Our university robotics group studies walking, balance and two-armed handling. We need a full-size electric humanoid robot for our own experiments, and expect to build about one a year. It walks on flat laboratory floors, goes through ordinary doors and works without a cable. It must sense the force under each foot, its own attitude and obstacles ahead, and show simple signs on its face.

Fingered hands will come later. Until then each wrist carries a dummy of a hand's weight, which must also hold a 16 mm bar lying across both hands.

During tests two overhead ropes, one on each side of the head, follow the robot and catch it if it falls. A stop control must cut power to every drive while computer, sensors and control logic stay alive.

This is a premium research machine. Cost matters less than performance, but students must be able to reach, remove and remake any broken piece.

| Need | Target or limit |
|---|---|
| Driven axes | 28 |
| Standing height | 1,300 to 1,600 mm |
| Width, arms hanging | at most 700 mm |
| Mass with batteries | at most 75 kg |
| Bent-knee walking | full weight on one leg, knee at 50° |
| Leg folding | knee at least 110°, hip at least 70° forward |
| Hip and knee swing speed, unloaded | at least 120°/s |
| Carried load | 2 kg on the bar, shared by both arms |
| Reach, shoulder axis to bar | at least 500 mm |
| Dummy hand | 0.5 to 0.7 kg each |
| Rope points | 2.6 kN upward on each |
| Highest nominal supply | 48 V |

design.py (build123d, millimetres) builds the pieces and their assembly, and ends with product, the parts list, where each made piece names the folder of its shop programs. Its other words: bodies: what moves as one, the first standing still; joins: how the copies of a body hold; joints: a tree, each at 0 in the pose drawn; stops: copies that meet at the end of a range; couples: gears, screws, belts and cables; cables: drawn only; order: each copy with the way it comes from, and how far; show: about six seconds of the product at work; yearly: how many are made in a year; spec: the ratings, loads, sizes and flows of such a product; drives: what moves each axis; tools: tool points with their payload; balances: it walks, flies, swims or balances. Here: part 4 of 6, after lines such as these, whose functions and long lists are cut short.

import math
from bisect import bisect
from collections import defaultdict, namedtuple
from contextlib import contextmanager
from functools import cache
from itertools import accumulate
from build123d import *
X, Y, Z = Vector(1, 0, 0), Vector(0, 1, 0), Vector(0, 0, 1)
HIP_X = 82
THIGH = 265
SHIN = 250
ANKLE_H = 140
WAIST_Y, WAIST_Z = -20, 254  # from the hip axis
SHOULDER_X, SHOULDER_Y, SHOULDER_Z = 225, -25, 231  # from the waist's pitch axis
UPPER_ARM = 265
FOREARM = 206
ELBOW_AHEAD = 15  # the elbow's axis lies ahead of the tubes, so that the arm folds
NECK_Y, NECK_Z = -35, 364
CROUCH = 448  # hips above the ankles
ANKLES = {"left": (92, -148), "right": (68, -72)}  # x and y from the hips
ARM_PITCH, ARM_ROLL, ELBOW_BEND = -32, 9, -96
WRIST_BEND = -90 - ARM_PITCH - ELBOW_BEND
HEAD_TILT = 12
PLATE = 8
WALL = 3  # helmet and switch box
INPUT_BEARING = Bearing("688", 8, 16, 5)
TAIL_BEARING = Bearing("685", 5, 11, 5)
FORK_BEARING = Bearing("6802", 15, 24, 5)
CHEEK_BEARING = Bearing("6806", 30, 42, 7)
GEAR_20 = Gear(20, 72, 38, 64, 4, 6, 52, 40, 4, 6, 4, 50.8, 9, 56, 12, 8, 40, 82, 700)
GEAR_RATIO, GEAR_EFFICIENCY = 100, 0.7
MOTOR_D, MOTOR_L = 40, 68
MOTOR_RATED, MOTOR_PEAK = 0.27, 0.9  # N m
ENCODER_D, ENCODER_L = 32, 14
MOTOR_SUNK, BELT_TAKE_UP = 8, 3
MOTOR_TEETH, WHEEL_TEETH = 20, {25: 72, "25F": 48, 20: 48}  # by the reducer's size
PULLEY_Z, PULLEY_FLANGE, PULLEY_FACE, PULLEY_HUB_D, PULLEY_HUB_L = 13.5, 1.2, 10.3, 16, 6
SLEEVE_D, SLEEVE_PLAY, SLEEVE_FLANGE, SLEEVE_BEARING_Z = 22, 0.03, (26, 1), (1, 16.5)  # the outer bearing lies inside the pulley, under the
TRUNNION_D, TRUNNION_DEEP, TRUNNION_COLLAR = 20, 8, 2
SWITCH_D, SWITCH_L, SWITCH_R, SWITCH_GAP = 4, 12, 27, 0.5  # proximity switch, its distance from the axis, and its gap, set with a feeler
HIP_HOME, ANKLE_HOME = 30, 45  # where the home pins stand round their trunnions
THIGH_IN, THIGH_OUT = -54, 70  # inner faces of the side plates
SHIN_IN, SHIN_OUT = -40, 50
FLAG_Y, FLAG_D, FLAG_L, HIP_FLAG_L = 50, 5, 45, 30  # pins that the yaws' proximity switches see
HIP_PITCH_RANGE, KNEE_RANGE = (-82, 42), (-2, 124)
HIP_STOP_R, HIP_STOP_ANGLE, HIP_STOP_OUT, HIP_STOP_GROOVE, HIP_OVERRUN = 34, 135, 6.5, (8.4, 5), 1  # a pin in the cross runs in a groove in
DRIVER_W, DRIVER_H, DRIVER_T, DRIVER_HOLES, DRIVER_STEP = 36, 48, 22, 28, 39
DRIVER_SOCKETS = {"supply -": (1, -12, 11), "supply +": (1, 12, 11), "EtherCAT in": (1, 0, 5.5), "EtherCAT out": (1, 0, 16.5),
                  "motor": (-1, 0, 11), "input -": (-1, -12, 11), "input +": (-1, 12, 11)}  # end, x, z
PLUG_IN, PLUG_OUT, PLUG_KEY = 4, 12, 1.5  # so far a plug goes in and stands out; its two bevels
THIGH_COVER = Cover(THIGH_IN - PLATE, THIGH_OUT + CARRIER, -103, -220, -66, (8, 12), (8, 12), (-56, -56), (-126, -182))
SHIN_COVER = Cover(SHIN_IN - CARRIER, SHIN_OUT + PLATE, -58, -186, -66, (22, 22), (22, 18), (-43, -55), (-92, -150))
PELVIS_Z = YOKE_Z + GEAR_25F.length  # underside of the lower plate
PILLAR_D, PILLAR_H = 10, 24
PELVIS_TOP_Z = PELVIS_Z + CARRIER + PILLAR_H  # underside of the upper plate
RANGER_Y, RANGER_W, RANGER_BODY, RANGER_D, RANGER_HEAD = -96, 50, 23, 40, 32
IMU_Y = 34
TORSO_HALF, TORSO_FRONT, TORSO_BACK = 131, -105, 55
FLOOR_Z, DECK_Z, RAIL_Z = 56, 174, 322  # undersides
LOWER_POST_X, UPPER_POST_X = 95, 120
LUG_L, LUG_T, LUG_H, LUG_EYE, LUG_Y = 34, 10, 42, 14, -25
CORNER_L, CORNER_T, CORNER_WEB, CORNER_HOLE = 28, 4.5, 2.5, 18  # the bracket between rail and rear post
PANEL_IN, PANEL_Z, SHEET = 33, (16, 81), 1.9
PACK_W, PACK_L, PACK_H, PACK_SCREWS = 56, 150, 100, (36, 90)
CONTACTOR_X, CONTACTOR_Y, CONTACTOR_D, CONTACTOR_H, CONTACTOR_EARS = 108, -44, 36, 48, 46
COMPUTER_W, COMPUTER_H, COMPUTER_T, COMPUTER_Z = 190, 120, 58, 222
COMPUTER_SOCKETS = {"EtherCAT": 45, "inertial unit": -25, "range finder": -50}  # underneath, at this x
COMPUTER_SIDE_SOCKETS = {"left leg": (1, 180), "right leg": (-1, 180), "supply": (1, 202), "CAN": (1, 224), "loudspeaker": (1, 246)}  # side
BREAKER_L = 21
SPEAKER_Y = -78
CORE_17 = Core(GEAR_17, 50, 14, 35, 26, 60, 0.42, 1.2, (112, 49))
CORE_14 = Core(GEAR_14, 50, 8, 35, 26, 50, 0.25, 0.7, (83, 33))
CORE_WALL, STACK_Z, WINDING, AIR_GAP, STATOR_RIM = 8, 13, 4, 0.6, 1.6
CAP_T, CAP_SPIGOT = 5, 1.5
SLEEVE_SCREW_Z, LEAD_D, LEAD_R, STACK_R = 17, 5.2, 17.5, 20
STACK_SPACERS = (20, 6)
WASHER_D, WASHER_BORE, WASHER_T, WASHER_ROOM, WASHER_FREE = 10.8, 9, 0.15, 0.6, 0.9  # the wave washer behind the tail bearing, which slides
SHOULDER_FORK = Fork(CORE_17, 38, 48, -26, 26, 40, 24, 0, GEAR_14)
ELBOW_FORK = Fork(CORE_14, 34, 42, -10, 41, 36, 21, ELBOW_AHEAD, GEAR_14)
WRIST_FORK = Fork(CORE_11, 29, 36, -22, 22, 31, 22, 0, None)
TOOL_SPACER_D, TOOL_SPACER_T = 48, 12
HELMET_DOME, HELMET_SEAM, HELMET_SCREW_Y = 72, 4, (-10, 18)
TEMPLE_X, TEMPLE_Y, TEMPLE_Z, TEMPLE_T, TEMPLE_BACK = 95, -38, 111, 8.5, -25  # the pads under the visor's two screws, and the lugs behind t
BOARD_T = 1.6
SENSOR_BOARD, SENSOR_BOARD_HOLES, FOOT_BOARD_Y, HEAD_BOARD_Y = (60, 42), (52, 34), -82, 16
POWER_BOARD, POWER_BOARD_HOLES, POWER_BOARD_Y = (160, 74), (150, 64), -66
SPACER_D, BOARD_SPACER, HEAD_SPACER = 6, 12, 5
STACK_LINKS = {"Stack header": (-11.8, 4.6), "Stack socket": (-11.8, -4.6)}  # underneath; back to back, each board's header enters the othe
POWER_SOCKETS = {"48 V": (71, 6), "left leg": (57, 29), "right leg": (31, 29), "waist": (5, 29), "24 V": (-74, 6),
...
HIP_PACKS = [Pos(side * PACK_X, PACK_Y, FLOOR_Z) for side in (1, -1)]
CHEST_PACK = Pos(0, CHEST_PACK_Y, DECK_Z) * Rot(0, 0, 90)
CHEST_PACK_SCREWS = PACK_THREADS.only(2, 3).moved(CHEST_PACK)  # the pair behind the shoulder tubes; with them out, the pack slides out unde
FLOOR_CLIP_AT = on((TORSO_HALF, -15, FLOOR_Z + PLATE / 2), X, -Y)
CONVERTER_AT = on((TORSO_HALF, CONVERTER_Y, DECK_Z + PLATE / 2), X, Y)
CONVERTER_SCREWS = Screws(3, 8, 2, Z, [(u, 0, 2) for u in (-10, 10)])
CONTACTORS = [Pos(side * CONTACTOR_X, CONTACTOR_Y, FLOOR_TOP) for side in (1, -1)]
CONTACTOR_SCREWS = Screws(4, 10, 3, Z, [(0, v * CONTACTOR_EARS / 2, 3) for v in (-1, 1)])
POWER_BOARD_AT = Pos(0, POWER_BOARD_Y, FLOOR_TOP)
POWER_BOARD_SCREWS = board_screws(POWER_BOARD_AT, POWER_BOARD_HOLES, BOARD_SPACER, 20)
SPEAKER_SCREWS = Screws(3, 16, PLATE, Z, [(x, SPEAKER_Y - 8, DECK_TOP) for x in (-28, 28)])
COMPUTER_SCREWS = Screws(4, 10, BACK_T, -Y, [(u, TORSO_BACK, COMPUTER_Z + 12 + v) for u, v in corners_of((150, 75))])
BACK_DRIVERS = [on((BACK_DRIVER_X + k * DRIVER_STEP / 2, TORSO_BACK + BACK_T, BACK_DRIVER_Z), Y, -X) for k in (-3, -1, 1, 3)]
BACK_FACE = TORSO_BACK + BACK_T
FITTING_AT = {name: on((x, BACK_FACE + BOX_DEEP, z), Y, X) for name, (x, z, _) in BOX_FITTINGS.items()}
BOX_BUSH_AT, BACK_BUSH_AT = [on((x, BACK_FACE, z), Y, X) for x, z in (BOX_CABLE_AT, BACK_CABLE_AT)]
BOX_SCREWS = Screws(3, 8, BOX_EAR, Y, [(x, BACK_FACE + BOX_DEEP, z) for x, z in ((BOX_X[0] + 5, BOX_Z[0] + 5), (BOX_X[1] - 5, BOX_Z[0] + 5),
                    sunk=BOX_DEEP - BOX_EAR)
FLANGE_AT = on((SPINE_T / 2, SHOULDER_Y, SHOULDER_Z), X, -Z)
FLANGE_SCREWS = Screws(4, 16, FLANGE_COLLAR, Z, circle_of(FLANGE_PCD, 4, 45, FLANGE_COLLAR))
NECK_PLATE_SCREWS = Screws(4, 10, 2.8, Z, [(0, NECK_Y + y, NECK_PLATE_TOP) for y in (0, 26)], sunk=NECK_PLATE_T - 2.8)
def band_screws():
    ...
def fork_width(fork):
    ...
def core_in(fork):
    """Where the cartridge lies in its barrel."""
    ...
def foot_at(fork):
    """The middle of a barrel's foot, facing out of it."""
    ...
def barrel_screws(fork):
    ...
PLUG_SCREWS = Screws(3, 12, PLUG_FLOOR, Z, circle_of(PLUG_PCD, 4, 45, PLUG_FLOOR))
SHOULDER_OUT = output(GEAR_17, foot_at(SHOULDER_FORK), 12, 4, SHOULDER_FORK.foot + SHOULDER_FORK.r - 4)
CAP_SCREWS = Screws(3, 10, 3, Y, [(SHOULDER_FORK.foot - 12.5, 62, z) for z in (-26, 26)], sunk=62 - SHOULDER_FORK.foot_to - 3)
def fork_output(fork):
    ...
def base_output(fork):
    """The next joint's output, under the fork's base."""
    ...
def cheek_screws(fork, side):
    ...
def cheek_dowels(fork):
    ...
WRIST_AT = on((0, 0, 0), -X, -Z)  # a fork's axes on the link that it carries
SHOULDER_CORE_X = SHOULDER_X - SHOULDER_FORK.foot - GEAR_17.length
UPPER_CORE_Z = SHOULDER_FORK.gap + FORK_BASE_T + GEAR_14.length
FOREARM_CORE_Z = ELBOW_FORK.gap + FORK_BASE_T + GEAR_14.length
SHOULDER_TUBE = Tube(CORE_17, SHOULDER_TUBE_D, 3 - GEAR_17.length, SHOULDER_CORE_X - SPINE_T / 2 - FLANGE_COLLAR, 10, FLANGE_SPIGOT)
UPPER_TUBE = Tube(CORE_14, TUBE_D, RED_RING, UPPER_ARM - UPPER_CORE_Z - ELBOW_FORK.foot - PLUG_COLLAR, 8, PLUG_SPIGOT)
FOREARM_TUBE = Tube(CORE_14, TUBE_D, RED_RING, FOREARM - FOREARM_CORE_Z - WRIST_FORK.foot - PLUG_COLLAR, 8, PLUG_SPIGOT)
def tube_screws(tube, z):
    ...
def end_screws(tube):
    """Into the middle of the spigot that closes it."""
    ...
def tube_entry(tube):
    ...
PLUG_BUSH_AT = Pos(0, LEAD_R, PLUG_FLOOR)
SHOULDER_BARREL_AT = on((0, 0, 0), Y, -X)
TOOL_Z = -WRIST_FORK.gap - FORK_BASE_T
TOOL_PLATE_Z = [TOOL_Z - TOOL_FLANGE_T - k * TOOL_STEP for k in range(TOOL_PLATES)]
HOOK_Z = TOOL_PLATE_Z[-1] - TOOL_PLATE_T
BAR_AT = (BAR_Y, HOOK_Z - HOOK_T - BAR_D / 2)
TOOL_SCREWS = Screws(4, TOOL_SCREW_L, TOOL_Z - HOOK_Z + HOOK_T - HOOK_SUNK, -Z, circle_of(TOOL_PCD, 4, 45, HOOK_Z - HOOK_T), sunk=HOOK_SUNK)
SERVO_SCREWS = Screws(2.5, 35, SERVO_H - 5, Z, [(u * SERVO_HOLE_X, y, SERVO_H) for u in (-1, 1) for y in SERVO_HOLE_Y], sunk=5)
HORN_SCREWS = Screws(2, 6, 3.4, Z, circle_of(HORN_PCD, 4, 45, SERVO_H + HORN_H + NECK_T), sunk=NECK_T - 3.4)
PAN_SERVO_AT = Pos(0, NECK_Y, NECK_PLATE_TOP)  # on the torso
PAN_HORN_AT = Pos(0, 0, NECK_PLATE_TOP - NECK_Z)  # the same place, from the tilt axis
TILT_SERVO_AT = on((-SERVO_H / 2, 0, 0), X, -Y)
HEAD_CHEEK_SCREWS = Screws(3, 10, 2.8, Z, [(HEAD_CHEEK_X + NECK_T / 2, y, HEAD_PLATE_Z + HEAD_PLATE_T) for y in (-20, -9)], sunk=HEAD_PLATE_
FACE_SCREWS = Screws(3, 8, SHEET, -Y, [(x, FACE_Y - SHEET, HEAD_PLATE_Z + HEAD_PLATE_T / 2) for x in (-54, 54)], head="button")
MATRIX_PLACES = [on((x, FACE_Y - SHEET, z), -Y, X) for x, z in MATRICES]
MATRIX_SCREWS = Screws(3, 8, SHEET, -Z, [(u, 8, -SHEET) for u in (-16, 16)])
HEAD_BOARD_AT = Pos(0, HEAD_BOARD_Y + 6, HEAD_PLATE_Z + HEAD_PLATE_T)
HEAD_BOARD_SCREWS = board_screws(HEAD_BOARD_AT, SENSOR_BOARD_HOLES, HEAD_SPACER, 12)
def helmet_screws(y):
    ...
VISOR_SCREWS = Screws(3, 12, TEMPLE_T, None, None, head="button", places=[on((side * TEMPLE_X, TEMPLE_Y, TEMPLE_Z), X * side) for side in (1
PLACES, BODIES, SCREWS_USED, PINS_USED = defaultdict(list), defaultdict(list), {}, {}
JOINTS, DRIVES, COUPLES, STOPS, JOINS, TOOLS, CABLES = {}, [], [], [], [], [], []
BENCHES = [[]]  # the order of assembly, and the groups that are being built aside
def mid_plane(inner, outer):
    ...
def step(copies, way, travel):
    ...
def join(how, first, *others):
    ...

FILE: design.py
class Link:
    """A body of the robot, seen from one of its frames. On side -1, what is drawn for the left is placed as its mirror image."""

    def __init__(self, name, frame, side=1, joint=None):
        self.name, self.frame, self.side, self.joint = name, frame, side, joint

    def within(self, at=Location(), side=None):
        return Link(self.name, self.frame * (at if self.side > 0 else reflected(at, Plane.YZ)), side or self.side, self.joint)

    def point(self, x=0, y=0, z=0):
        return listed((self.frame * Pos(self.side * x, y, z)).position)

    def way(self, direction):
        return listed((Vector(self.point(*Vector(direction) * 1000)) - Vector(self.point())).normalized())

    def hinge(self, joint, name, at, axis, angle=0, limits=None):
        """The next link, turned by angle; limits count from the upright robot."""
        child = self.within(Pos(at) * Location((0, 0, 0), tuple(axis), angle))
        JOINTS[joint] = {"name": joint, "type": "hinge", "on": self.name, "moves": name, "at": child.point(), "axis": [self.side * v for v in self.way(axis)]}
        if limits:
            JOINTS[joint]["range"] = [round(limit - angle, 1) for limit in limits]
        return Link(name, child.frame, self.side, joint)

    def handed(self, piece):
        return piece if self.side > 0 else f"{piece} right"

    def add(self, piece, at=Location(), twin=Plane.XZ):
        PLACES[piece].append(self.frame * (at if self.side > 0 else reflected(at, twin)))
        BODIES[self.name].append(f"{piece}-{len(PLACES[piece])}")
        return BODIES[self.name][-1]

    def put(self, piece, way=Z, travel=30, at=Location(), twin=Plane.XZ):
        copy = self.add(piece, at, twin)
        step([copy], self.way(way), travel)
        return copy

    def put_all(self, piece, places, travel=30, twin=Plane.XZ):
        """Copies that come down their own z axes."""
        copies, steps = [self.add(piece, at, twin) for at in places], defaultdict(list)
        for copy, at in zip(copies, places):
            steps[tuple(round(v, 4) + 0 for v in self.within(at).way(Z))].append(copy)
        for way, together in steps.items():
            step(together, list(way), travel)
        return copies

    def screw(self, *rows, further=0):
        for row in rows:
            kind, standard = {"cap": ("Screw", "ISO4762"), "button": ("Button screw", "ISO7380"), "countersunk": ("Countersunk screw", "ISO10642")}[row.head]
            piece = f"{kind} M{row.d:g}x{row.length}"
            SCREWS_USED[piece] = f"{standard} M{row.d:g}x{row.length}"
            self.put_all(piece, row.below(row.sunk), row.length + min(row.sunk, 90) + 2 + further)

    def pin(self, dowels, base, piece=None):
        size, places = f"{dowels.d}x{dowels.length}", dowels.below(dowels.length)
        piece, plain = piece or f"Dowel {size}", len(places) - dowels.diamonds
        if plain and piece != "Stop pin":
            PINS_USED[piece] = f"ISO2338 {size}"
        for kind, where in ((piece, places[:plain]), (f"Diamond pin {size}", places[plain:])):
            join("press", base, *self.put_all(kind, where, dowels.length + 2))

    def put_pinned(self, piece, dowels, way=Z, travel=30, twin=Plane.XZ):
        """A piece that comes with its dowels in it."""
        with self.group(f"{self.name} {piece.lower()}", way, travel):
            holder = self.put(piece, twin=twin)
            if dowels:
                self.pin(dowels, holder)
        return holder

    @contextmanager
    def group(self, name, way=Z, travel=60):
        """What is put inside is built aside, and then comes in as one."""
        BENCHES.append([])
        yield
        steps = BENCHES.pop()
        BENCHES[-1].append({"group": name, "steps": steps})
        step([f"@{name}"], self.way(way), travel)
        if len(BENCHES[-1]) == 2:
            BENCHES[-1][-1] = {"put": [f"@{name}"]}


def drive(link, by, rated, peak, speed):
    DRIVES.append({"joint": link.joint, "by": by, "rated": rated, "peak": peak, "speed": speed})


def bearing(kind, seat, holder, shaft, way, further=0, how="press"):
    """Presses or bonds a bearing into its holder, if it has one. seat and shaft are the two links, seen from its lower face; gives the inner ring."""
    rings = [seat.add(f"Bearing {kind.name} outer ring"), shaft.add(f"Bearing {kind.name} inner ring")]
    step(rings, seat.way(way), 2 * kind.width + 10 + further)
    if holder:
        join(how, holder, rings[0])
    return rings[1]


def board(link, piece, at, spacing, spacer, screws=None):
    link.put_all(f"Spacer {spacer}", [at * Pos(u, v, 0) for u, v in corners_of(spacing)], 20)
    link.put_all(piece, [at * Pos(0, 0, spacer)], 20)
    if screws:
        link.screw(screws)


def drivers(link, places, spare):
    """Screws drivers on and plugs them up; spare: for each, the sockets that stay empty."""
    cases = link.put_all("Leg driver", places, twin=Plane.YZ)
    link.screw(*[DRIVER_SCREWS.moved(at) for at in places])
    for name in DRIVER_SOCKETS:
        used = [k for k, empty in enumerate(spare) if name not in empty]
        for k, copy in zip(used, link.put_all(plug_of(name)[0], [places[k] * plug_at(name) for k in used], 2 * PLUG_IN, Plane.YZ)):
            join("press", cases[k], copy)


def servo_motor(case, rotor):
    """Puts a motor on its plate from behind; gives its case and its rotor."""
    parts = [case.add("Servo motor"), rotor.add("Servo motor rotor"), case.add("Servo motor encoder")]
    step(parts, case.way(-Z), 40)
    return parts[:2]


class Reducer:
    """The gearing of the joint that moves link. carrier is seen from the input face; driven is the link on the output out."""

    def __init__(self, link, gear, carrier, driven, out):
        self.link, self.gear, self.carrier, self.driven, self.out = link, gear, carrier, driven, out
        self.input = carrier.hinge(f"{link.joint} input", f"{link.joint} input", (0, 0, 0), Z)
        turning = driven.within(out.at * Pos(0, 0, gear.length))
        owners = {"circular spline": carrier, "outer ring": carrier, "output ring": turning, "flexspline": turning, "wave generator": self.input}
        self.parts = [owner.add(f"Reducer {gear.size} {part}") for part, owner in owners.items()]
        alike = Vector(JOINTS[link.joint]["axis"]).dot(Vector(JOINTS[self.input.joint]["axis"]))
        ratio = GEAR_RATIO * round(alike) * (1 if carrier.name == link.name else -1)
        COUPLES.append({"follows": self.input.joint, "drive": link.joint, "ratio": ratio, "between": [self.parts[4], self.parts[3]], "unit": True})

    def put(self, way=Z):
        """The wave generator comes with its reducer, and slides onto the shaft."""
        step(self.parts, self.carrier.way(way), 20)

    def put_on_output(self, holder):
        self.driven.pin(self.out.dowels, holder)
        self.put()
        self.driven.screw(self.out.screws)


class BeltDrive(Reducer):
    def __init__(self, link, where, carrier, driven, out, speed):
        super().__init__(link, where.gear, carrier.within(where.at), driven, out)
        self.where, self.speed, self.motor = where, speed, carrier.within(motor_place(where))

    def mount(self, plate):
        """Fits sleeve, bearings, input shaft, motor and pulleys to the carrier plate."""
        sleeve, teeth = self.carrier.put("Bearing sleeve"), WHEEL_TEETH[self.gear.size]
        join("glue", plate, sleeve)
        inner, outer = [(self.carrier.within(Pos(0, 0, z)), None, self.input.within(Pos(0, 0, z)), Z) for z in SLEEVE_BEARING_Z]
        with self.carrier.group(f"{self.link.joint} input shaft", -Z, 40):  # both bearings are pressed on with the shaft's nose on an anvil
            shaft = self.input.put("Input shaft")
            first = bearing(INPUT_BEARING, *inner, further=SLEEVE_BEARING_Z[1])
        join("press", shaft, first, bearing(INPUT_BEARING, *outer))
        join("glue", shaft, self.parts[4])
        self.rotor = self.motor.hinge(f"{self.link.joint} motor", f"{self.link.joint} motor", (0, 0, 0), Z)
        ratio = GEAR_RATIO * GEAR_EFFICIENCY * teeth / MOTOR_TEETH
        drive(self.link, servo_motor(self.motor, self.rotor), min(self.gear.rated, round(MOTOR_RATED * ratio)),
              min(self.gear.peak, round(MOTOR_PEAK * ratio)), self.speed)
        self.motor.screw(MOTOR_SCREWS.only(0))
        self.pulleys = []
        for piece, shaft in (("Motor pulley", self.rotor.within(Pos(0, 0, PULLEY_Z - MOTOR_SUNK))),
                             (f"Reducer pulley {teeth}", self.input.within(Pos(0, 0, PULLEY_Z)))):
            self.pulleys.append(shaft.put(piece))
            shaft.put_all("Set screw", SET_SCREW.places, 8)

    def close(self):
        """Screws the reducer to its carrier, lays the belt on, and locks the motor with the belt drawn tight."""
        self.carrier.screw(housing_screws(self.gear))
        belt = self.carrier.add(f"Belt {self.where.belt}", Pos(0, 0, PULLEY_Z + PULLEY_FLANGE + PULLEY_FACE / 2))
        BENCHES[-1].append({"put": [belt], "in_place": "wound"})  # hooked over the motor's pulley and slid onto the other while the motor is loose
        self.motor.screw(MOTOR_SCREWS.only(1, 2))
        COUPLES.append({"follows": self.rotor.joint, "drive": self.input.joint, "between": self.pulleys, "belt": belt})


def trunnion(link, holder, at):
    pin = link.within(at).put("Trunnion", Z, 15)
    join("press", holder, pin)
    return pin


def cheek_bearing(seat, plate, shaft, pin, switch=SWITCH_OVER_FACE):
    """Fits the bearing and the proximity switch opposite a reducer; both links are seen from the trunnion's seat. The switch homes
    on the one mark that passes it: a counterbore at hip roll and waist, a hole at the knee, a pin at hip pitch and ankle."""
    collar = Pos(0, 0, TRUNNION_COLLAR)
    join("glue", pin, bearing(CHEEK_BEARING, seat.within(collar), plate, shaft.within(collar), -Z))
    join("glue", plate, seat.put("Proximity switch", Z, 15, switch))


def clip_on(link, at):
    link.put_all("Cable clip", [at], 10)
    link.screw(CLIP_SCREW.moved(at))


def cover_on(link, cover):
    link.screw(cover_screws(cover, 1), cover_screws(cover, -1))


# ---------------------------------------------------------------- legs
def leg_angles(side, name):
    """Hip roll, hip pitch and knee that put the ankle in its place."""
    sway, ahead = side * ANKLES[name][0], -ANKLES[name][1]
    drop = math.hypot(CROUCH, sway)
    knee = math.acos((drop ** 2 + ahead ** 2 - THIGH ** 2 - SHIN ** 2) / (2 * THIGH * SHIN))
    pitch = -math.atan2(ahead, drop) - math.atan2(SHIN * math.sin(knee), THIGH + SHIN * math.cos(knee))
    return math.degrees(math.atan2(sway, CROUCH)), math.degrees(pitch), math.degrees(knee)


class Leg:
    def __init__(self, pelvis, name):
        roll, pitch, knee = leg_angles(pelvis.side, name)
        self.name, self.pelvis, centre = name, pelvis, (0, 0, 0)
        self.yoke = pelvis.hinge(f"{name} hip yaw", f"{name} hip yoke", (HIP_X, 0, 0), Z, 0, (-30, 45))
        self.hip = self.yoke.hinge(f"{name} hip roll", f"{name} hip cross", centre, -Y, roll, (-20, 35))
        # The ranges are what each joint can do; the controller keeps the limbs apart. Pins stop a hip or knee that folds without power.
        self.thigh = self.hip.hinge(f"{name} hip pitch", f"{name} thigh", centre, X, pitch, HIP_PITCH_RANGE)
        self.shin = self.thigh.hinge(f"{name} knee", f"{name} shin", (0, 0, -THIGH), X, knee, KNEE_RANGE)
        self.ankle = self.shin.hinge(f"{name} ankle pitch", f"{name} ankle cross", (0, 0, -SHIN), X, -pitch - knee, (-75, 42))
        self.foot = self.ankle.hinge(f"{name} ankle roll", f"{name} foot", centre, Y, roll, (-20, 35))
        self.hip_yaw = BeltDrive(self.yoke, HIP_YAW, pelvis, self.yoke, HIP_YAW_OUT, 150)
        self.hip_roll = BeltDrive(self.hip, HIP_ROLL, self.yoke, self.hip, HIP_ROLL_OUT, 140)
        self.hip_pitch = BeltDrive(self.thigh, HIP_PITCH, self.thigh, self.hip, HIP_PITCH_OUT, 140)
        self.knee = BeltDrive(self.shin, KNEE, self.thigh, self.shin, KNEE_OUT, 140)
        self.ankle_pitch = BeltDrive(self.ankle, ANKLE_PITCH, self.shin, self.ankle, ANKLE_PITCH_OUT, 180)
        self.ankle_roll = BeltDrive(self.foot, ANKLE_ROLL, self.foot, self.ankle, ANKLE_ROLL_OUT, 150)

    def build(self):
        """From the ankle's cross outward."""
        with self.pelvis.group(f"{self.name} leg", -Z, 30):
            cross = self.ankle.put("Ankle cross", twin=Plane.XY)
            for at in (ANKLE_ROLL_PIN, ANKLE_PITCH_PIN):
                self.ankle.pin(home_pins(at, ANKLE_HOME), cross, "Home pin")
            self.ankle_roll.put_on_output(cross)
            self.ankle_pitch.put_on_output(cross)
            roll_pin, pitch_pin = trunnion(self.ankle, cross, ANKLE_ROLL_PIN), trunnion(self.ankle, cross, ANKLE_PITCH_PIN)
            knee_pin = self.build_shin(pitch_pin)
            self.build_foot(roll_pin)
            self.build_yoke(self.build_thigh(knee_pin))
        self.hip_yaw.close()

    def build_shin(self, ankle_pin):
        shin, name = self.shin, self.name
        with shin.group(f"{name} shin drive", -X, 30):
            plate = shin.put(shin.handed("Shin inner plate"))
            knee_pin = trunnion(shin, plate, KNEE_PIN)
            self.ankle_pitch.mount(plate)
        self.ankle_pitch.close()
        shin.put("Shin rib", X, 30, twin=mid_plane(SHIN_IN, SHIN_OUT))
        with shin.group(f"{name} shin front", X, 110):
            self.knee.put_on_output(shin.put("Knee cheek", twin=Plane.YZ.offset(KNEE_CHEEK_X)))
            front = shin.put(shin.handed("Shin front plate"), -Y)
            join("press", front, shin.put("Cable bush", -Y, 12, SHIN_CABLE_AT))
            shin.screw(KNEE_CHEEK_SCREWS)
            shin.put(shin.handed("Knee plate"), -Y)
            shin.screw(KNEE_PLATE_SCREWS)
            drivers(shin, SHIN_DRIVERS, [("input +",), ("input -", "EtherCAT out")])
        shin.pin(SHIN_INNER_DOWELS, front)
        shin.screw(SHIN_INNER_SCREWS)
        with shin.group(f"{name} shin cheek", X, 30):
            cheek_bearing(shin.within(Pos(0, 0, -SHIN) * ANKLE_PITCH_PIN), shin.put(shin.handed("Shin outer plate")),
                          self.ankle.within(ANKLE_PITCH_PIN), ankle_pin, ANKLE_SWITCH)
        shin.pin(SHIN_OUTER_DOWELS, front)
        shin.screw(SHIN_OUTER_SCREWS)
        shin.put("Shin cover", -Y, 45, twin=mid_plane(SHIN_COVER.inner, SHIN_COVER.outer))
        cover_on(shin, SHIN_COVER)
        return knee_pin

    def build_foot(self, roll_pin):
        foot, name = self.foot, self.name
        with foot.group(f"{name} foot", Y, 40):
            foot.put("Force sensor", twin=Plane.YZ)
            foot.put_pinned("Instep", FORCE_FOOT_DOWELS, -Z, twin=Plane.YZ)
            foot.screw(FORCE_FOOT_SCREWS)
            sole = foot.put("Sole", -Z, twin=Plane.YZ)
            foot.screw(INSTEP_SCREWS)
            join("glue", sole, foot.put("Sole pad", -Z, twin=Plane.YZ))
            foot.put_all("Infrared sensor", INFRARED_PLACES, twin=Plane.YZ)
            foot.screw(*[INFRARED_SCREW.moved(at) for at in INFRARED_PLACES])
            board(foot.within(side=1), "Sensor board", FOOT_BOARD_AT, SENSOR_BOARD_HOLES, BOARD_SPACER, FOOT_BOARD_SCREWS)
            base = foot.put_pinned("Ankle base", FORCE_TOP_DOWELS, twin=Plane.YZ)
            foot.screw(FORCE_TOP_SCREWS)
            with foot.group(f"{name} ankle roll drive", Y, 100):
                self.ankle_roll.mount(foot.put(foot.handed("Ankle rear plate")))
            foot.pin(ANKLE_DOWELS, base)
            foot.screw(ANKLE_REAR_SCREWS)
        self.ankle_roll.close()
        with foot.group(f"{name} ankle cheek", -Y, 20):
            cheek_bearing(foot.within(ANKLE_ROLL_PIN), foot.put("Ankle front plate", twin=Plane.YZ), self.ankle.within(ANKLE_ROLL_PIN), roll_pin, ANKLE_SWITCH)
        foot.screw(ANKLE_FRONT_SCREWS)

    def build_thigh(self, knee_pin):
        thigh, name, twin = self.thigh, self.name, mid_plane(THIGH_IN, THIGH_OUT)
        with thigh.group(f"{name} thigh drives", X, 90):
            plate = thigh.put(thigh.handed("Thigh outer plate"))
            self.hip_pitch.mount(plate)
            self.knee.mount(plate)
        self.knee.close()
        with thigh.group(f"{name} hip cross", -X, 30):
            cross = self.hip.put("Hip cross", twin=Plane.XY)
            self.hip.pin(home_pins(HIP_PITCH_PIN, HIP_HOME), cross, "Home pin")
            self.hip.pin(hip_stops(HIP_STOP_ANGLE), cross, "Stop pin")
            self.hip_roll.put_on_output(cross)
            self.hip_pitch.put_on_output(cross)
            roll_pin, pitch_pin = trunnion(self.hip, cross, HIP_ROLL_PIN), trunnion(self.hip, cross, HIP_PITCH_PIN)
        self.hip_pitch.close()
        thigh.put("Thigh rib", -X, 30, twin=twin)
        with thigh.group(f"{name} thigh front", -X, 130):
            front = thigh.put("Thigh front plate", twin=twin)
            drivers(thigh, THIGH_DRIVERS, [("input +",)] * 3)
        thigh.pin(THIGH_OUTER_DOWELS, front)
        thigh.screw(THIGH_OUTER_SCREWS)
        with thigh.group(f"{name} thigh cheek", -X, 30):
            plate = thigh.put(thigh.handed("Thigh inner plate"))
            thigh.pin(KNEE_STOP, plate, "Stop pin")
            cheek_bearing(thigh.within(HIP_PITCH_PIN), plate, self.hip.within(HIP_PITCH_PIN), pitch_pin, HIP_SWITCH)
            cheek_bearing(thigh.within(Pos(0, 0, -THIGH) * KNEE_PIN), plate, self.shin.within(KNEE_PIN), knee_pin)
        thigh.pin(THIGH_INNER_DOWELS, front)
        thigh.screw(THIGH_INNER_SCREWS)
        with thigh.group(f"{name} thigh cover", -Y, 45):
            twin = mid_plane(THIGH_COVER.inner, THIGH_COVER.outer)
            join("glue", thigh.put("Thigh cover", twin=twin), thigh.put("Thigh window", -Y, 10, twin=twin))
        cover_on(thigh, THIGH_COVER)
        clip_on(thigh, THIGH_CLIP_AT)
        return roll_pin

    def build_yoke(self, roll_pin):
        yoke, name = self.yoke, self.name
        with yoke.group(f"{name} hip roll drive", Y, 90):
            self.hip_roll.mount(yoke.put(yoke.handed("Yoke rear plate")))
        self.hip_roll.close()
        with yoke.group(f"{name} yoke top", Z, 30):
            top = yoke.put("Yoke top plate", twin=Plane.YZ)
            yoke.pin(HIP_FLAG, top, "Hip flag pin")
            self.hip_yaw.put_on_output(top)
        yoke.pin(YOKE_DOWELS, top)
        yoke.screw(YOKE_REAR_SCREWS)
        with yoke.group(f"{name} yoke cheek", -Y, 15):
            cheek_bearing(yoke.within(HIP_ROLL_PIN), yoke.put("Yoke front plate", twin=Plane.YZ), self.hip.within(HIP_ROLL_PIN), roll_pin)
        yoke.pin(YOKE_FRONT_DOWELS, top)
        yoke.screw(YOKE_FRONT_SCREWS)


# ---------------------------------------------------------------- arms
ARM_TWIST = math.degrees(math.asin(math.tan(math.radians(ARM_ROLL)) / math.tan(math.radians(ELBOW_BEND))))
FOREARM_TWIST = math.degrees(math.asin(math.sin(math.radians(ARM_ROLL)) / math.sin(math.radians(-ELBOW_BEND))))

class Cartridge(Reducer):
    """An arm joint's drive."""

    def __init__(self, link, core, carrier, driven, out, speed=180):
        super().__init__(link, core.gear, carrier, driven, out)
        self.core, self.speed = core, speed

    def build(self, boards=False):
        """Gives the end cap."""
        core, fixed, turning, size = self.core, self.carrier, self.input, self.gear.size
        inside, seat = Pos(0, 0, core_length(core) - CAP_SPIGOT), Pos(0, 0, CORE_WALL - INPUT_BEARING.width)
        housing = fixed.put(f"Motor housing {size}")
        nose = bearing(INPUT_BEARING, fixed.within(seat), housing, turning.within(seat), Z, how="glue")
        stator = fixed.put(f"Stator {size}")
        with fixed.group(f"{self.link.joint} rotor", Z, 50):
            shaft, rotor = turning.put(f"Rotor shaft {size}"), turning.put(f"Rotor {size}")
            join("glue", shaft, rotor, turning.put("Encoder ring", Z, 15, inside))
            tail = bearing(TAIL_BEARING, fixed.within(inside), None, turning.within(inside), Z)
        self.put(-Z)
        with fixed.group(f"{self.link.joint} cap", Z, 15):
            cap = fixed.put(f"End cap {size}")
            fixed.put("Wave washer", -Z, 10, inside * Pos(0, 0, TAIL_BEARING.width + WASHER_ROOM / 2))
            join("glue", cap, fixed.put("Encoder reader", -Z, 10, inside))
        fixed.screw(tie_screws(core))
        join("glue", housing, stator)
        join("press", shaft, nose, tail)
        join("glue", shaft, self.parts[4])
        drive(self.link, [stator, rotor], self.gear.rated, self.gear.peak, self.speed)
        if boards:  # one for this joint, one for the fork's joint that follows
            z = core_length(core) + CAP_T
            join("press", cap, fixed.put("Lead bush", Z, 12, Pos(LEAD_R, 0, z)))
            for spacer, at in zip(STACK_SPACERS, stack_places(core)):
                fixed.put_all(f"Spacer {spacer}", [Pos(*p) for p in circle_of(2 * STACK_R, 3, 60, z)], 15)
                with fixed.group(f"{self.link.joint} board on {spacer}", Z, 15):
                    card = fixed.within(at)  # both arms take the same board, so its connectors aren't mirrored
                    join("solder", card.put("Joint board"), *[card.put(piece, -Z, 10, on((u, card.side * v, 0), -Z, X)) for piece, (u, v) in STACK_LINKS.items()])
                z += spacer + BOARD_T
            fixed.screw(stack_screws(core))
        return cap


def bushed_tube(link, piece, tube, *coming):
    join("press", link.put(piece, *coming), link.within(tube_entry(tube)).put("Tube bush", Z, 10))


class Arm:
    """From the upper arm's tube to the hook both arms are alike."""

    def __init__(self, torso, name):
        self.name, self.torso, side, centre = name, torso, torso.side, (0, 0, 0)
        self.shoulder = torso.hinge(f"{name} shoulder pitch", f"{name} shoulder", (SHOULDER_X, SHOULDER_Y, SHOULDER_Z), X, ARM_PITCH, (-180, 60))
        self.fork = self.shoulder.hinge(f"{name} shoulder roll", f"{name} shoulder fork", centre, -Y, ARM_ROLL, (-10, 95))
        self.upper = self.fork.within(side=1).hinge(f"{name} arm twist", f"{name} upper arm", centre, Z * side, ARM_TWIST, (-90, 90))
        self.elbow = self.upper.hinge(f"{name} elbow", f"{name} elbow fork", (0, -ELBOW_AHEAD, -UPPER_ARM), X, ELBOW_BEND, (-135, 0))
        self.forearm = self.elbow.hinge(f"{name} forearm twist", f"{name} forearm", (0, ELBOW_AHEAD, 0), Z * side, FOREARM_TWIST, (-90, 90))
        self.wrist = self.forearm.hinge(f"{name} wrist", f"{name} hand", (0, 0, -FOREARM), X, WRIST_BEND, (-60, 60))
        self.shoulder_tube = torso.within(on((SHOULDER_CORE_X, SHOULDER_Y, SHOULDER_Z), -X, -Z))
        self.upper_tube, self.forearm_tube = self.upper.within(on((0, 0, -UPPER_CORE_Z), -Z, Y)), self.forearm.within(on((0, 0, -FOREARM_CORE_Z), -Z, Y))
        self.barrels = {"Shoulder": self.shoulder.within(SHOULDER_BARREL_AT), "Elbow": self.upper.within(on((0, -ELBOW_AHEAD, -UPPER_ARM), -X, Z)),
                        "Wrist": self.forearm.within(on((0, 0, -FOREARM), -X, Z))}
        self.forks = {"Shoulder": self.fork.within(on(centre, Y, -Z)), "Elbow": self.elbow.within(WRIST_AT), "Wrist": self.wrist.within(WRIST_AT)}

    def build(self):
        """From the shoulder outward."""
        name, shoulder = self.name, self.barrels["Shoulder"]
        self.torso.within(FLANGE_AT).put("Shoulder flange", Z, 15)
        self.torso.screw(FLANGE_SCREWS.moved(FLANGE_AT))
        with self.torso.group(f"{name} arm", X, 150):
            Cartridge(self.shoulder, CORE_17, self.shoulder_tube, shoulder, SHOULDER_OUT, 150).build(boards=True)
            bushed_tube(self.shoulder_tube, "Shoulder tube", SHOULDER_TUBE, Z, 100)
            self.shoulder_tube.screw(tube_screws(SHOULDER_TUBE, SLEEVE_SCREW_Z))
            shoulder.put_pinned("Shoulder barrel", SHOULDER_OUT.dowels, -X, 15)
            shoulder.screw(SHOULDER_OUT.screws)
            self.build_fork("Shoulder", SHOULDER_FORK, self.fill_barrel("Shoulder", SHOULDER_FORK, self.fork), self.upper, self.upper_tube)
            self.shoulder.put(self.shoulder.handed("Shoulder cap"), Z, 90)
            shoulder.screw(CAP_SCREWS)
            cap = self.build_tube("Upper arm tube", UPPER_TUBE, self.upper_tube, "Elbow", ELBOW_FORK, self.elbow)
            self.build_fork("Elbow", ELBOW_FORK, cap, self.forearm, self.forearm_tube)
            cap = self.build_tube("Forearm tube", FOREARM_TUBE, self.forearm_tube, "Wrist", WRIST_FORK, self.wrist)
            self.build_fork("Wrist", WRIST_FORK, cap)
        self.shoulder_tube.screw(end_screws(SHOULDER_TUBE))

    def fill_barrel(self, place, fork, link):
        """Pushes a cartridge against its barrel's lip; gives its end cap."""
        holder = self.barrels[place]
        with holder.group(f"{self.name} {place.lower()} cartridge", Z, 80):
            cap = Cartridge(link, fork.core, holder.within(core_in(fork)), self.forks[place], fork_output(fork), 150 if place == "Shoulder" else 180).build()
        holder.screw(barrel_screws(fork))
        return cap

    def build_tube(self, piece, tube, link, place, fork, moved):
        """Barrel, cartridge, plug and tube are built aside. The leads hang out of the tube's open end, and are plugged into
        the bare joint boards before it slides over them. Gives the cartridge's end cap."""
        holder = self.barrels[place]
        foot = holder.within(foot_at(fork))
        with link.group(f"{self.name} {piece.lower()}", Z, 70):
            holder.put(f"{place} barrel")
            cap = self.fill_barrel(place, fork, moved)
            join("press", foot.put("Tube plug"), foot.put("Lead bush", Z, 12, PLUG_BUSH_AT))
            foot.screw(PLUG_SCREWS)
            bushed_tube(link, piece, tube, -Z, 20)
            link.screw(end_screws(tube))
        link.screw(tube_screws(tube, SLEEVE_SCREW_Z))
        return cap

    def build_fork(self, place, fork, cap, twist=None, tube=None):
        """The fork round a barrel, with what its base carries."""
        holder, cheeks, title, inside = self.barrels[place], self.forks[place], f"{self.name} {place.lower()}", Pos(0, 0, fork_width(fork) / 2)
        cheeks.put_pinned(f"{place} drive cheek", fork_output(fork).dowels, -Z, 15)
        cheeks.screw(fork_output(fork).screws)
        with cheeks.group(f"{title} fork base", X, 30):
            if twist:
                Cartridge(twist, CORE_14, tube, cheeks, base_output(fork)).build(boards=True)
                base = cheeks.put_pinned(f"{place} fork base", base_output(fork).dowels, -X, 15)
                cheeks.screw(base_output(fork).screws)
            else:
                base = cheeks.put(f"{place} fork base")
                self.build_tool()
        cheeks.pin(cheek_dowels(fork), base)
        cheeks.screw(cheek_screws(fork, -1))
        with cheeks.group(f"{title} idle cheek", Z, 15):
            join("glue", cap, bearing(FORK_BEARING, cheeks.within(inside), cheeks.put(f"{place} idle cheek"), holder.within(inside), -Z))
        cheeks.screw(cheek_screws(fork, 1))

    def build_tool(self):
        """Four screws draw the hook and the whole stack onto the fork's base."""
        wrist = self.wrist
        wrist.put("Tool flange", -Z, 15, Pos(0, 0, TOOL_Z))
        for z in TOOL_PLATE_Z:
            if z != TOOL_PLATE_Z[0]:
                wrist.put("Tool spacer", -Z, 15, Pos(0, 0, z + TOOL_SPACER_T))
            wrist.put("Tool plate", -Z, 15, Pos(0, 0, z))
        hook = wrist.put("Hook", -Z, 15, Pos(0, 0, HOOK_Z))
        wrist.screw(TOOL_SCREWS)
        TOOLS.append({"on": hook, "at": wrist.point(0, *BAR_AT), "payload_kg": 1})


# ---------------------------------------------------------------- the whole robot
SIDES = {"left": 1, "right": -1}
PELVIS = Link("pelvis", Pos(0, 0, ANKLE_H + CROUCH))
WAIST = PELVIS.hinge("waist yaw", "waist yoke", (0, WAIST_Y, WAIST_Z), Z, 0, (-45, 45))
TORSO = WAIST.hinge("waist pitch", "torso", (0, 0, 0), X, 0, (-10, 30))
# The helmet turns between the rope lugs: the controller narrows the pan as the head tilts.
NECK = TORSO.hinge("neck pan", "neck", (0, NECK_Y, NECK_Z), Z, 0, (-60, 60))
HEAD = NECK.hinge("neck tilt", "head", (0, 0, 0), X, HEAD_TILT, (-30, 30))
LEGS = [Leg(PELVIS.within(side=side), name) for name, side in SIDES.items()]
ARMS = [Arm(TORSO.within(side=side), name) for name, side in SIDES.items()]


def build_pelvis():
    plate = PELVIS.put("Pelvis lower plate")
    for leg in LEGS:
        leg.hip_yaw.mount(plate)
        join("glue", plate, leg.pelvis.put("Proximity switch", Z, 15, Pos(HIP_X, FLAG_Y, PELVIS_Z)))
    for leg in LEGS:
        leg.build()
    PELVIS.put_all("Pillar", PILLAR_SCREWS.below(PLATE + PILLAR_H))
    yaw = Reducer(WAIST, GEAR_20, PELVIS.within(WAIST_YAW_AT), WAIST, WAIST_YAW_OUT)
    with PELVIS.group("pelvis top", Z, 100):
        join("glue", PELVIS.put("Pelvis upper plate"), PELVIS.within(WAIST_SWITCH_AT).put("Proximity switch", Z, 15))
        motor = servo_motor(PELVIS.within(WAIST_MOTOR_AT), yaw.input.within(WAIST_YAW_AT.inverse() * WAIST_MOTOR_AT))
        PELVIS.screw(WAIST_MOTOR_SCREWS)
        yaw.put(-Z)
        yaw.carrier.screw(housing_screws(GEAR_20, PLATE))
        PELVIS.put("Range finder", -Z)
        PELVIS.put("Inertial unit")
        PELVIS.screw(RANGER_SCREWS, IMU_SCREWS)
    PELVIS.screw(PILLAR_SCREWS)
    join("glue", motor[1], yaw.parts[4])
    drive(WAIST, motor, *[round(torque * GEAR_RATIO * GEAR_EFFICIENCY) for torque in (MOTOR_RATED, MOTOR_PEAK)], 90)


def build_waist():
    pitch = BeltDrive(TORSO, WAIST_PITCH, WAIST, TORSO, WAIST_PITCH_OUT, 90)
    base = WAIST.put_pinned("Waist base", WAIST_YAW_OUT.dowels)
    WAIST.screw(WAIST_YAW_OUT.screws)
    with WAIST.group("waist pitch drive", -X, 90):
        pitch.mount(WAIST.put("Waist drive plate"))
    WAIST.pin(WAIST_DOWELS, base)
    WAIST.screw(WAIST_RIGHT_SCREWS)
    with WAIST.group("waist block", X, 90):
        block = TORSO.put("Waist block")
        pitch.put_on_output(block)
        pin = trunnion(TORSO, block, WAIST_PIN)
    pitch.close()
    with WAIST.group("waist cheek", X, 20):
        cheek = WAIST.put("Waist cheek")
        WAIST.pin(WAIST_FLAG, cheek, "Flag pin")
        cheek_bearing(WAIST.within(WAIST_PIN), cheek, TORSO.within(WAIST_PIN), pin)
    WAIST.screw(WAIST_LEFT_SCREWS)
    return block


def build_torso(block):
    sides = [arm.torso for arm in ARMS]
    with TORSO.group("torso floor", Z, 130):
        TORSO.put("Torso floor")
        TORSO.put_all("Lower post", [Pos(x, y, FLOOR_TOP) for x, y in LOWER_POSTS])
        TORSO.screw(POST_FOOT_SCREWS)
        for at in HIP_PACKS:
            TORSO.put("Battery", -Z, 20, at)
            TORSO.screw(PACK_THREADS.moved(at))
        TORSO.put_all("Contactor", CONTACTORS)
        TORSO.screw(*[CONTACTOR_SCREWS.moved(at) for at in CONTACTORS])
        board(TORSO, "Power board", POWER_BOARD_AT, POWER_BOARD_HOLES, BOARD_SPACER, POWER_BOARD_SCREWS)
    TORSO.pin(WAIST_BLOCK_DOWELS, block)
    TORSO.screw(WAIST_BLOCK_SCREWS)
    with TORSO.group("torso deck", Z, 120):
        TORSO.put("Torso deck")
        TORSO.put_all("Upper post", [Pos(x, y, DECK_TOP) for x, y in UPPER_POSTS])
        TORSO.pin(SPINE_DOWELS, TORSO.put("Spine"))
        TORSO.screw(UPPER_POST_SCREWS, SPINE_SCREWS)
        TORSO.put("Spine gusset", -Y)
        TORSO.put("Loudspeaker", -Z)
        TORSO.screw(GUSSET_SCREWS, SPEAKER_SCREWS)
    TORSO.screw(POST_HEAD_SCREWS)
    TORSO.put("Battery", -X, 220, CHEST_PACK)
    TORSO.screw(CHEST_PACK_SCREWS)
    TORSO.put("Waist cover", -Y, 70)
    TORSO.screw(*band_screws())
    for side, arm in zip(sides, ARMS):
        side.put_all("Converter", [CONVERTER_AT], twin=Plane.YZ)
        side.screw(CONVERTER_SCREWS.moved(CONVERTER_AT))
        side.put("Front panel", -Y, 15, twin=mid_plane(PANEL_IN, TORSO_HALF))
        side.screw(PANEL_SCREWS)
        clip_on(side, FLOOR_CLIP_AT)
        arm.build()
        above = side.within(Pos(UPPER_POST_X, 0, 0))
        corner = CORNER_SCREWS.moved(CORNER_AT)
        in_rail, in_post = corner.below(CORNER_T)
        above.put("Slot nut", Z, 30, in_post, Plane.YZ)
        with above.group(f"{arm.name} rail", Z, 20):
            above.put("Rail", twin=Plane.YZ)
            above.put("Rope lug", twin=Plane.XZ.offset(-LUG_Y))
            above.put("Slot nut", Y, 50, in_rail, Plane.YZ)
            above.put("Corner bracket", -Z, 20, CORNER_AT, Plane.YZ)
            above.screw(LUG_SCREWS, corner.only(0))
        above.screw(RAIL_SCREWS)
        above.screw(corner.only(1), further=CORNER_L)
    with TORSO.group("back", Y, 40):
        plate = TORSO.put("Back plate")
        join("press", plate, *TORSO.put_all("Lead bush", [BOX_BUSH_AT], 10), *TORSO.put_all("Tube bush", [BACK_BUSH_AT], 10))
        TORSO.put("Computer", Y)
        TORSO.screw(COMPUTER_SCREWS)
        drivers(TORSO, BACK_DRIVERS, [("input -", "supply +", "EtherCAT out"), *[("input +",)] * 3])
        with TORSO.group("switch box", Y, 10):
            TORSO.put("Switch box")
            for name, at in FITTING_AT.items():
                way = -Z if name == "Main switch" else Z
                TORSO.within(at).put(name, way)
                TORSO.within(at).put(f"{name} nut", -way)
        TORSO.screw(BOX_SCREWS)
    TORSO.screw(BACK_SCREWS)


def neck_servo(case, link, horn):
    parts = [case.add("Neck servo"), horn.add("Neck servo horn")]
    step(parts, case.way(Z), 20)
    case.screw(SERVO_SCREWS)
    drive(link, parts, 1, 3, 200)


def build_head():
    TORSO.put("Neck plate")
    TORSO.screw(NECK_PLATE_SCREWS)
    neck_servo(TORSO.within(PAN_SERVO_AT), NECK, NECK.within(PAN_HORN_AT))
    NECK.put("Neck bracket")
    NECK.screw(HORN_SCREWS.moved(PAN_HORN_AT))
    neck_servo(NECK.within(TILT_SERVO_AT), HEAD, HEAD.within(TILT_SERVO_AT))
    HEAD.put("Head cheek", X, 15)
    HEAD.screw(HORN_SCREWS.moved(TILT_SERVO_AT))
    HEAD.put("Head plate")
    HEAD.screw(HEAD_CHEEK_SCREWS)
    board(HEAD, "Sensor board", HEAD_BOARD_AT, SENSOR_BOARD_HOLES, HEAD_SPACER, HEAD_BOARD_SCREWS)
    with HEAD.group("face", -Y, 20):
        HEAD.put("Face carrier")
        HEAD.put_all("LED matrix", MATRIX_PLACES)
        HEAD.screw(*[MATRIX_SCREWS.moved(at) for at in MATRIX_PLACES])
    HEAD.screw(FACE_SCREWS)
    with HEAD.group("helmet front", -Y, 90):
        front = HEAD.put("Helmet front")
        join("glue", front, *HEAD.put_all("Threaded insert", VISOR_SCREWS.below(TEMPLE_T), 15))
        join("glue", front, HEAD.put("Visor", -Y, 40))
        HEAD.screw(VISOR_SCREWS)
    HEAD.put("Helmet back", Y, 60)
    HEAD.screw(*[row for y in HELMET_SCREW_Y for row in helmet_screws(y)])


def load_hooks():
    """The bar lies in both hooks, and the bag hangs on it."""
    wrist = ARMS[0].wrist
    _, y, z = wrist.point(0, *BAR_AT)
    load = Link("bar", Pos(BAR_SHIFT, y, z))
    JOINTS["bar"] = {"name": "bar", "type": "slide", "on": wrist.name, "moves": load.name, "at": load.point(), "axis": [1, 0, 0],
                     "range": [-BAG_TRAVEL, BAG_TRAVEL], "lifts_off": True}
    with load.group("load", Z, 40):
        bar = load.put("Bar")
        with load.group("bag", X, BAR_L):
            bag = load.put("Bag")
            join("rests", bag, load.put("Can", X, CAN_L + 10, on((BAG_X, 0, -BAG_DROP), -X)), bar)
    STOPS.extend({"joint": "bar", "at": side * BAG_TRAVEL, "between": [bag, tool["on"]]} for side, tool in zip(SIDES.values(), TOOLS))


build_pelvis()
build_torso(build_waist())
build_head()
load_hooks()


# ================================================================ cables
# 48 V, 40 A: the two hip batteries in series; the red lead goes through the left contactor, the black one straight to the power board (30 A).
#   Its branches (15 A, 2.5 mm2, three contacts a pole) feed each leg's five drivers (hip roll, hip pitch and knee on the thigh, ankle pitch and
#   roll on the shin) and the four on the back (both hip yaws, waist yaw and waist pitch). A motor takes 5.4 A rated and 18 A at 0.9 N m, of
#   its driver's 20 A; its lead has three cores of 0.75 mm2 and its encoder's. The controller holds each branch to 720 W.
#   The trunks carry 12 V and CAN as well, through each driver's two supply sockets. A foot board takes these two from the last socket
#   on the shin, and reads force and infrared sensors. Each proximity switch goes to an input of its joint's driver.
#   EtherCAT runs in three lines from the computer, one to each leg and one to the back, and on from driver to driver.
# 24 V, 40 A: the chest battery, red through the right contactor and black straight to the power board (30 A), and on to each arm
#   (10 A, 1.5 mm2, two contacts a pole) with 12 V and CAN. Each tube holds two joint boards (8 A peak), for its own motor and for the next
#   fork's. An encoder's wires join its motor's lead at the stator; a cell on the board keeps its turn count while the robot is off.
#   The trunk is plugged into the upper board of each pair, and the lower one is fed through the headers between them. The spare socket of
#   each forearm's upper board takes a plug of 120 ohms, one of the CAN bus's two terminators, which isn't drawn
# 12 V, 12 A each: two converters, fed from ahead of the right contactor through the main switch, a 15 A breaker; their return goes to the
#   24 V plug. The left feeds the computer (4 A), which feeds inertial unit, range finder and loudspeaker by USB. The right feeds the power
#   board (10 A), whose branches of 2 to 5 A supply the logic of every driver and board, the stop circuit, the LED matrices and the neck servos.
# The stop button, or a hand-held one on the remote socket, drops a latching relay and with it the neck servos and both contactors; the
#   button's second contact lies in the coils' own feed. The logic stays on. The drives get power again only after the reset button,
#   the computer's consent and a precharge; from then on a small converter on the 48 V helps to hold the coils. Brake resistors on the power board take what the motors give back.
#   There are no brakes: without power the robot sinks into the ropes on its lugs.
# The charging socket (58.4 V and 29.2 V, 2 A each) reaches the batteries through diodes on the power board and a tap on each
#   contactor's live stud, which has a 3 A fuse in its lead and also feeds the precharge.
# But for the single battery and converter leads, a cable is drawn as one round sheath for all its cores, without its ties, and with plugs at the drivers only
def cable(d, start, end, *stretches, finish="black rubber"):
    """From socket to socket, each seen with z leading out of it. A stretch is a link and the points on it that the cable passes."""
    stops = [(start, (0, 0, 0)), *[(link, point) for link, *points in stretches for point in points], (end, (0, 0, 0))]
    spots = [Vector(link.point(*point)) for link, point in stops]
    runs = [(b - a).normalized() for a, b in zip(spots, spots[1:])]
    headings = [start.way(Z), *[listed((a + b).normalized()) for a, b in zip(runs, runs[1:])], end.way(-Z)]
    CABLES.append({"d": d, "finish": finish, "through": [[link.name, listed(spot), heading] for (link, _), spot, heading in zip(stops, spots, headings)]})


def socket(link, point, out=Z, at=Location()):
    return link.within(at * on(point, out))


def port(link, driver, name):
    """The tail of a driver's plug."""
    return socket(link, (0, 0, PLUG_IN + PLUG_OUT), Z, driver * plug_at(name))


def chain(link, one, other, supply):
    """From a driver to its neighbour: the supply in half circles that lean apart, and EtherCAT lower, between their legs."""
    way, r, tails = math.copysign(1, (one.inverse() * other).position.X), DRIVER_STEP / 2, DRIVER_H / 2 + PLUG_OUT
    (_, u, v), (_, _, v_out), (_, _, v_in) = [DRIVER_SOCKETS[name] for name in (supply, "EtherCAT out", "EtherCAT in")]
    arc = [(u + way * r * (1 - c), tails + 4 + r * s, v - way * u / 3 * s ** 2) for c, s in (polar(1, a) for a in (45, 90, 135))]
    cable(6, port(link, one, supply), port(link, other, supply), (link.within(one), *arc))
    bridge = [(way * u, tails + rise, v) for u, rise, v in ((3, 6.5, v_out), (12, 10, v_out - 1), (DRIVER_STEP - 12, 10, v_in + 1), (DRIVER_STEP - 3, 6.5, v_in))]
    cable(3, port(link, one, "EtherCAT out"), port(link, other, "EtherCAT in"), (link.within(one), *bridge))


def motor_socket(motor):
    return socket(motor, (0, 0, 4 - MOTOR_L - ENCODER_L), -Z)


def switch_tail(link, seat, switch=SWITCH_OVER_FACE):
    return socket(link, (0, 0, SWITCH_L), Z, seat * switch)


def on_board(link, at, spot, spacer=0):
    return socket(link, (*spot, spacer + BOARD_T), Z, at)


def power(name):
    return on_board(TORSO, POWER_BOARD_AT, POWER_SOCKETS[name], BOARD_SPACER)


def computer(name):
    if name in COMPUTER_SOCKETS:
        return socket(TORSO, (COMPUTER_SOCKETS[name], BACK_FACE + 33, COMPUTER_Z - COMPUTER_H / 2 + 6), -Z)
    side, z = COMPUTER_SIDE_SOCKETS[name]
    return socket(TORSO, (side * (COMPUTER_W / 2 - 6), BACK_FACE + 21, z), X * side)


def fitting_back(name, depth, u=0, v=0):
    return socket(TORSO, (u, v, -depth), -Z, FITTING_AT[name])


def wire_supplies():
    """Nothing but its own leads lies in the chest battery's way out."""
    packs = [socket(TORSO, (0, PACK_L / 2 - 5, -25), Y, at) for at in (*HIP_PACKS, CHEST_PACK)]
    plus, minus = [[pack.within(Pos(0, v, 0)) for pack in packs] for v in (3, -3)]
    live, switched = [[socket(TORSO, (0, v, CONTACTOR_H + 6), Z, at) for at in CONTACTORS] for v in (9, -9)]
    inputs, outputs = [[socket(arm.torso, (u, -60, 0), -Z, CONVERTER_AT) for arm in ARMS] for u in (8, -8)]
    cable(5, plus[1], minus[0], (TORSO, (-80, 100, 28), (0, 108, 26), (80, 100, 28)), finish="red rubber")
    cable(5, plus[0], live[0], (TORSO, (122, 90, 44), (124, 56, 96), (114, -4, 140)), finish="red rubber")
    cable(5, plus[2], live[1], (TORSO, (-98, -8, 146)), finish="red rubber")
    cable(5, minus[1], power("48 V"), (TORSO, (-84, 106, 20), (0, 116, 20), (104, 106, 30), (130, 58, 96), (108, -6, 150), (80, -48, 136)))
    cable(5, minus[2], power("24 V"), (TORSO, (-96, -10, 154), (-98, -44, 152), (-76, -62, 124)))
    cable(5, switched[0], power("48 V"), (TORSO, (101, -54, 132), (73, -58, 137), (61, -59, 108)), finish="red rubber")
    cable(5, switched[1], power("24 V"), (TORSO, (-101, -53, 132), (-80, -53, 136), (-65, -60, 119)), finish="red rubber")
    line, load = [fitting_back("Main switch", WALL + BREAKER_L, u) for u in (-5, 5)]
    bush = TORSO.within(BOX_BUSH_AT)
    cable(3, live[1], line, (TORSO, (-97, -34, 137), (-60, -31, 164), (60, -46, 164), (80, -10, 151), (78, 6, 135)), (bush, (-2, 2, -2)), finish="red rubber")
    cable(3, load, inputs[0], (bush, (2, 2, -2)), (TORSO, (82, 20, 134), (90, -24, 146), (110, -52, 140)), finish="red rubber")
    cable(3, power("24 V"), inputs[1], (TORSO, (-84, -66, 112), (-108, -62, 124)))
    cable(4, inputs[1], inputs[0], (TORSO, (-100, -58, 146), (0, -48, 164), (100, -58, 146)))  # both cores
    cable(3, outputs[1], power("12 V"), (TORSO, (-90, -70, 116), (-66, -48, 106)), finish="yellow rubber")
    cable(4, outputs[0], computer("supply"), (TORSO, (105, -62, 146), (116, 0, 159), (115, 60, 164), (117, 77, 188)))
    cable(3, power("charger"), fitting_back("Charging socket", 12), (TORSO, (52, -84, 112), (78, -36, 128), (80, 20, 138)), (bush, (-2, -2, -2)))
    cable(3, power("stop"), fitting_back("Stop button", 20, -3), (TORSO, (66, -86, 104), (82, -36, 118), (82, 20, 128)), (bush, (2, -2, -2)),
          (TORSO, (84, 69, 120), (82, 68, 100)), finish="yellow rubber")
    cable(2, fitting_back("Stop button", 20, 3), fitting_back("Reset button", 16, 0, 2), (TORSO, (92, 72, 102)), finish="yellow rubber")
    cable(2, fitting_back("Reset button", 16, 0, -2), fitting_back("Remote stop socket", 12), (TORSO, (96, 77, 130)), finish="yellow rubber")
    for arm, stud in zip(ARMS, live):
        plug = power(f"{arm.name} contactor")
        cable(2, socket(arm.torso, (*polar(CONTACTOR_D / 2, 235), 30), Vector(*polar(1, 235)), CONTACTORS[0]), plug, (arm.torso, (84, -74, 95)), finish="yellow rubber")
        cable(2, stud, plug, (arm.torso, (100, -42, 130), (82, -72, 110)), finish="red rubber")

def wire_torso():
    cable(3, computer("CAN"), power("computer"), (TORSO, (124, 78, 204), (124, 62, 160), (110, 4, 166), (66, -42, 146), (0, -70, 118)))
    cable(3, computer("loudspeaker"), socket(TORSO, (36, SPEAKER_Y, DECK_Z - 16), X), (TORSO, (128, 78, 222), (128, 62, 164), (116, -10, 168), (76, -68, 162)))
    cable(3, computer("inertial unit"), socket(PELVIS, (0, IMU_Y + 12, PELVIS_TOP + 8), Y), (TORSO, (-22, 108, 90), (-14, 122, 0)),
          (PELVIS, (8, 110, 160), (10, 92, 138), (3, 66, 154)))
    cable(3, computer("range finder"), socket(PELVIS, (0, RANGER_Y + RANGER_W / 2, PELVIS_TOP_Z - 10), Y),
          (TORSO, (-46, 108, 90), (-60, 130, 0)), (PELVIS, (-60, 104, 154), (-32, 84, 146), (-27, 46, 129), (-25, 10, 129), (-27, -36, 129)))
    hip_r, yaw, pitch, hip_l = BACK_DRIVERS
    cable(6, power("waist"), port(TORSO, hip_l, "supply +"), (TORSO, (16, -29, 103), (75, -27, 146), (91, 20, 149), (71, 38, 149), (44, 38, 152)),
          (TORSO, (31, 47, 152), (26, 59, 147)))
    cable(3, computer("EtherCAT"), port(TORSO, hip_l, "EtherCAT in"), (TORSO, (45, 91, 150), (46, 84, 143), (41, 67, 138)))
    for one, other, supply in ((hip_l, pitch, "supply -"), (pitch, yaw, "supply +"), (yaw, hip_r, "supply -")):
        chain(TORSO, one, other, supply)
    cable(5, port(TORSO, pitch, "motor"), motor_socket(WAIST.within(motor_place(WAIST_PITCH))), (TORSO, (2, 76, 42), (14, 104, 36)), (WAIST, (52, 130, 22), (84, 110, 6), (68, 78, 0)))
    cable(2, port(TORSO, pitch, "input -"), switch_tail(WAIST, WAIST_PIN), (TORSO, (28, 75, 43)), (WAIST, (64, 60, 10), (70, 15, -22)))
    cable(5, port(TORSO, yaw, "motor"), motor_socket(PELVIS.within(WAIST_MOTOR_AT)), (TORSO, (-35, 87, 31), (-22, 127, -29)),
          (PELVIS, (-6, 80, 120), (0, 31, 42), (0, -5, 26)))
    cable(2, port(TORSO, yaw, "input -"), switch_tail(PELVIS, WAIST_SWITCH_AT, Location()), (TORSO, (-18, 106, 42), (1, 111, -17)),
          (PELVIS, (33, 92, 150), (50, 50, 130), (49, 22, 128), (47, -6, 126)))
    for leg, driver, side in zip(LEGS, (hip_l, hip_r), "-+"):
        hips = leg.pelvis
        cable(5, port(TORSO, driver, "motor"), motor_socket(leg.hip_yaw.motor), (TORSO.within(side=hips.side), (54, 98, 20)),
              (hips, (40, 100, 160), (24, 62, 100), (26, 20, 92), (28, -20, 88), (18, -56, 62), (16, -70, 22), (37, -86, 13)))
        cable(2, port(TORSO, driver, f"input {side}"), socket(hips, (HIP_X, FLAG_Y, PELVIS_Z + SWITCH_L)),
              (TORSO.within(side=hips.side), (87, 107, 24)), (hips, (108, 104, 160), (111, 88, 116), (91, 64, 131)))
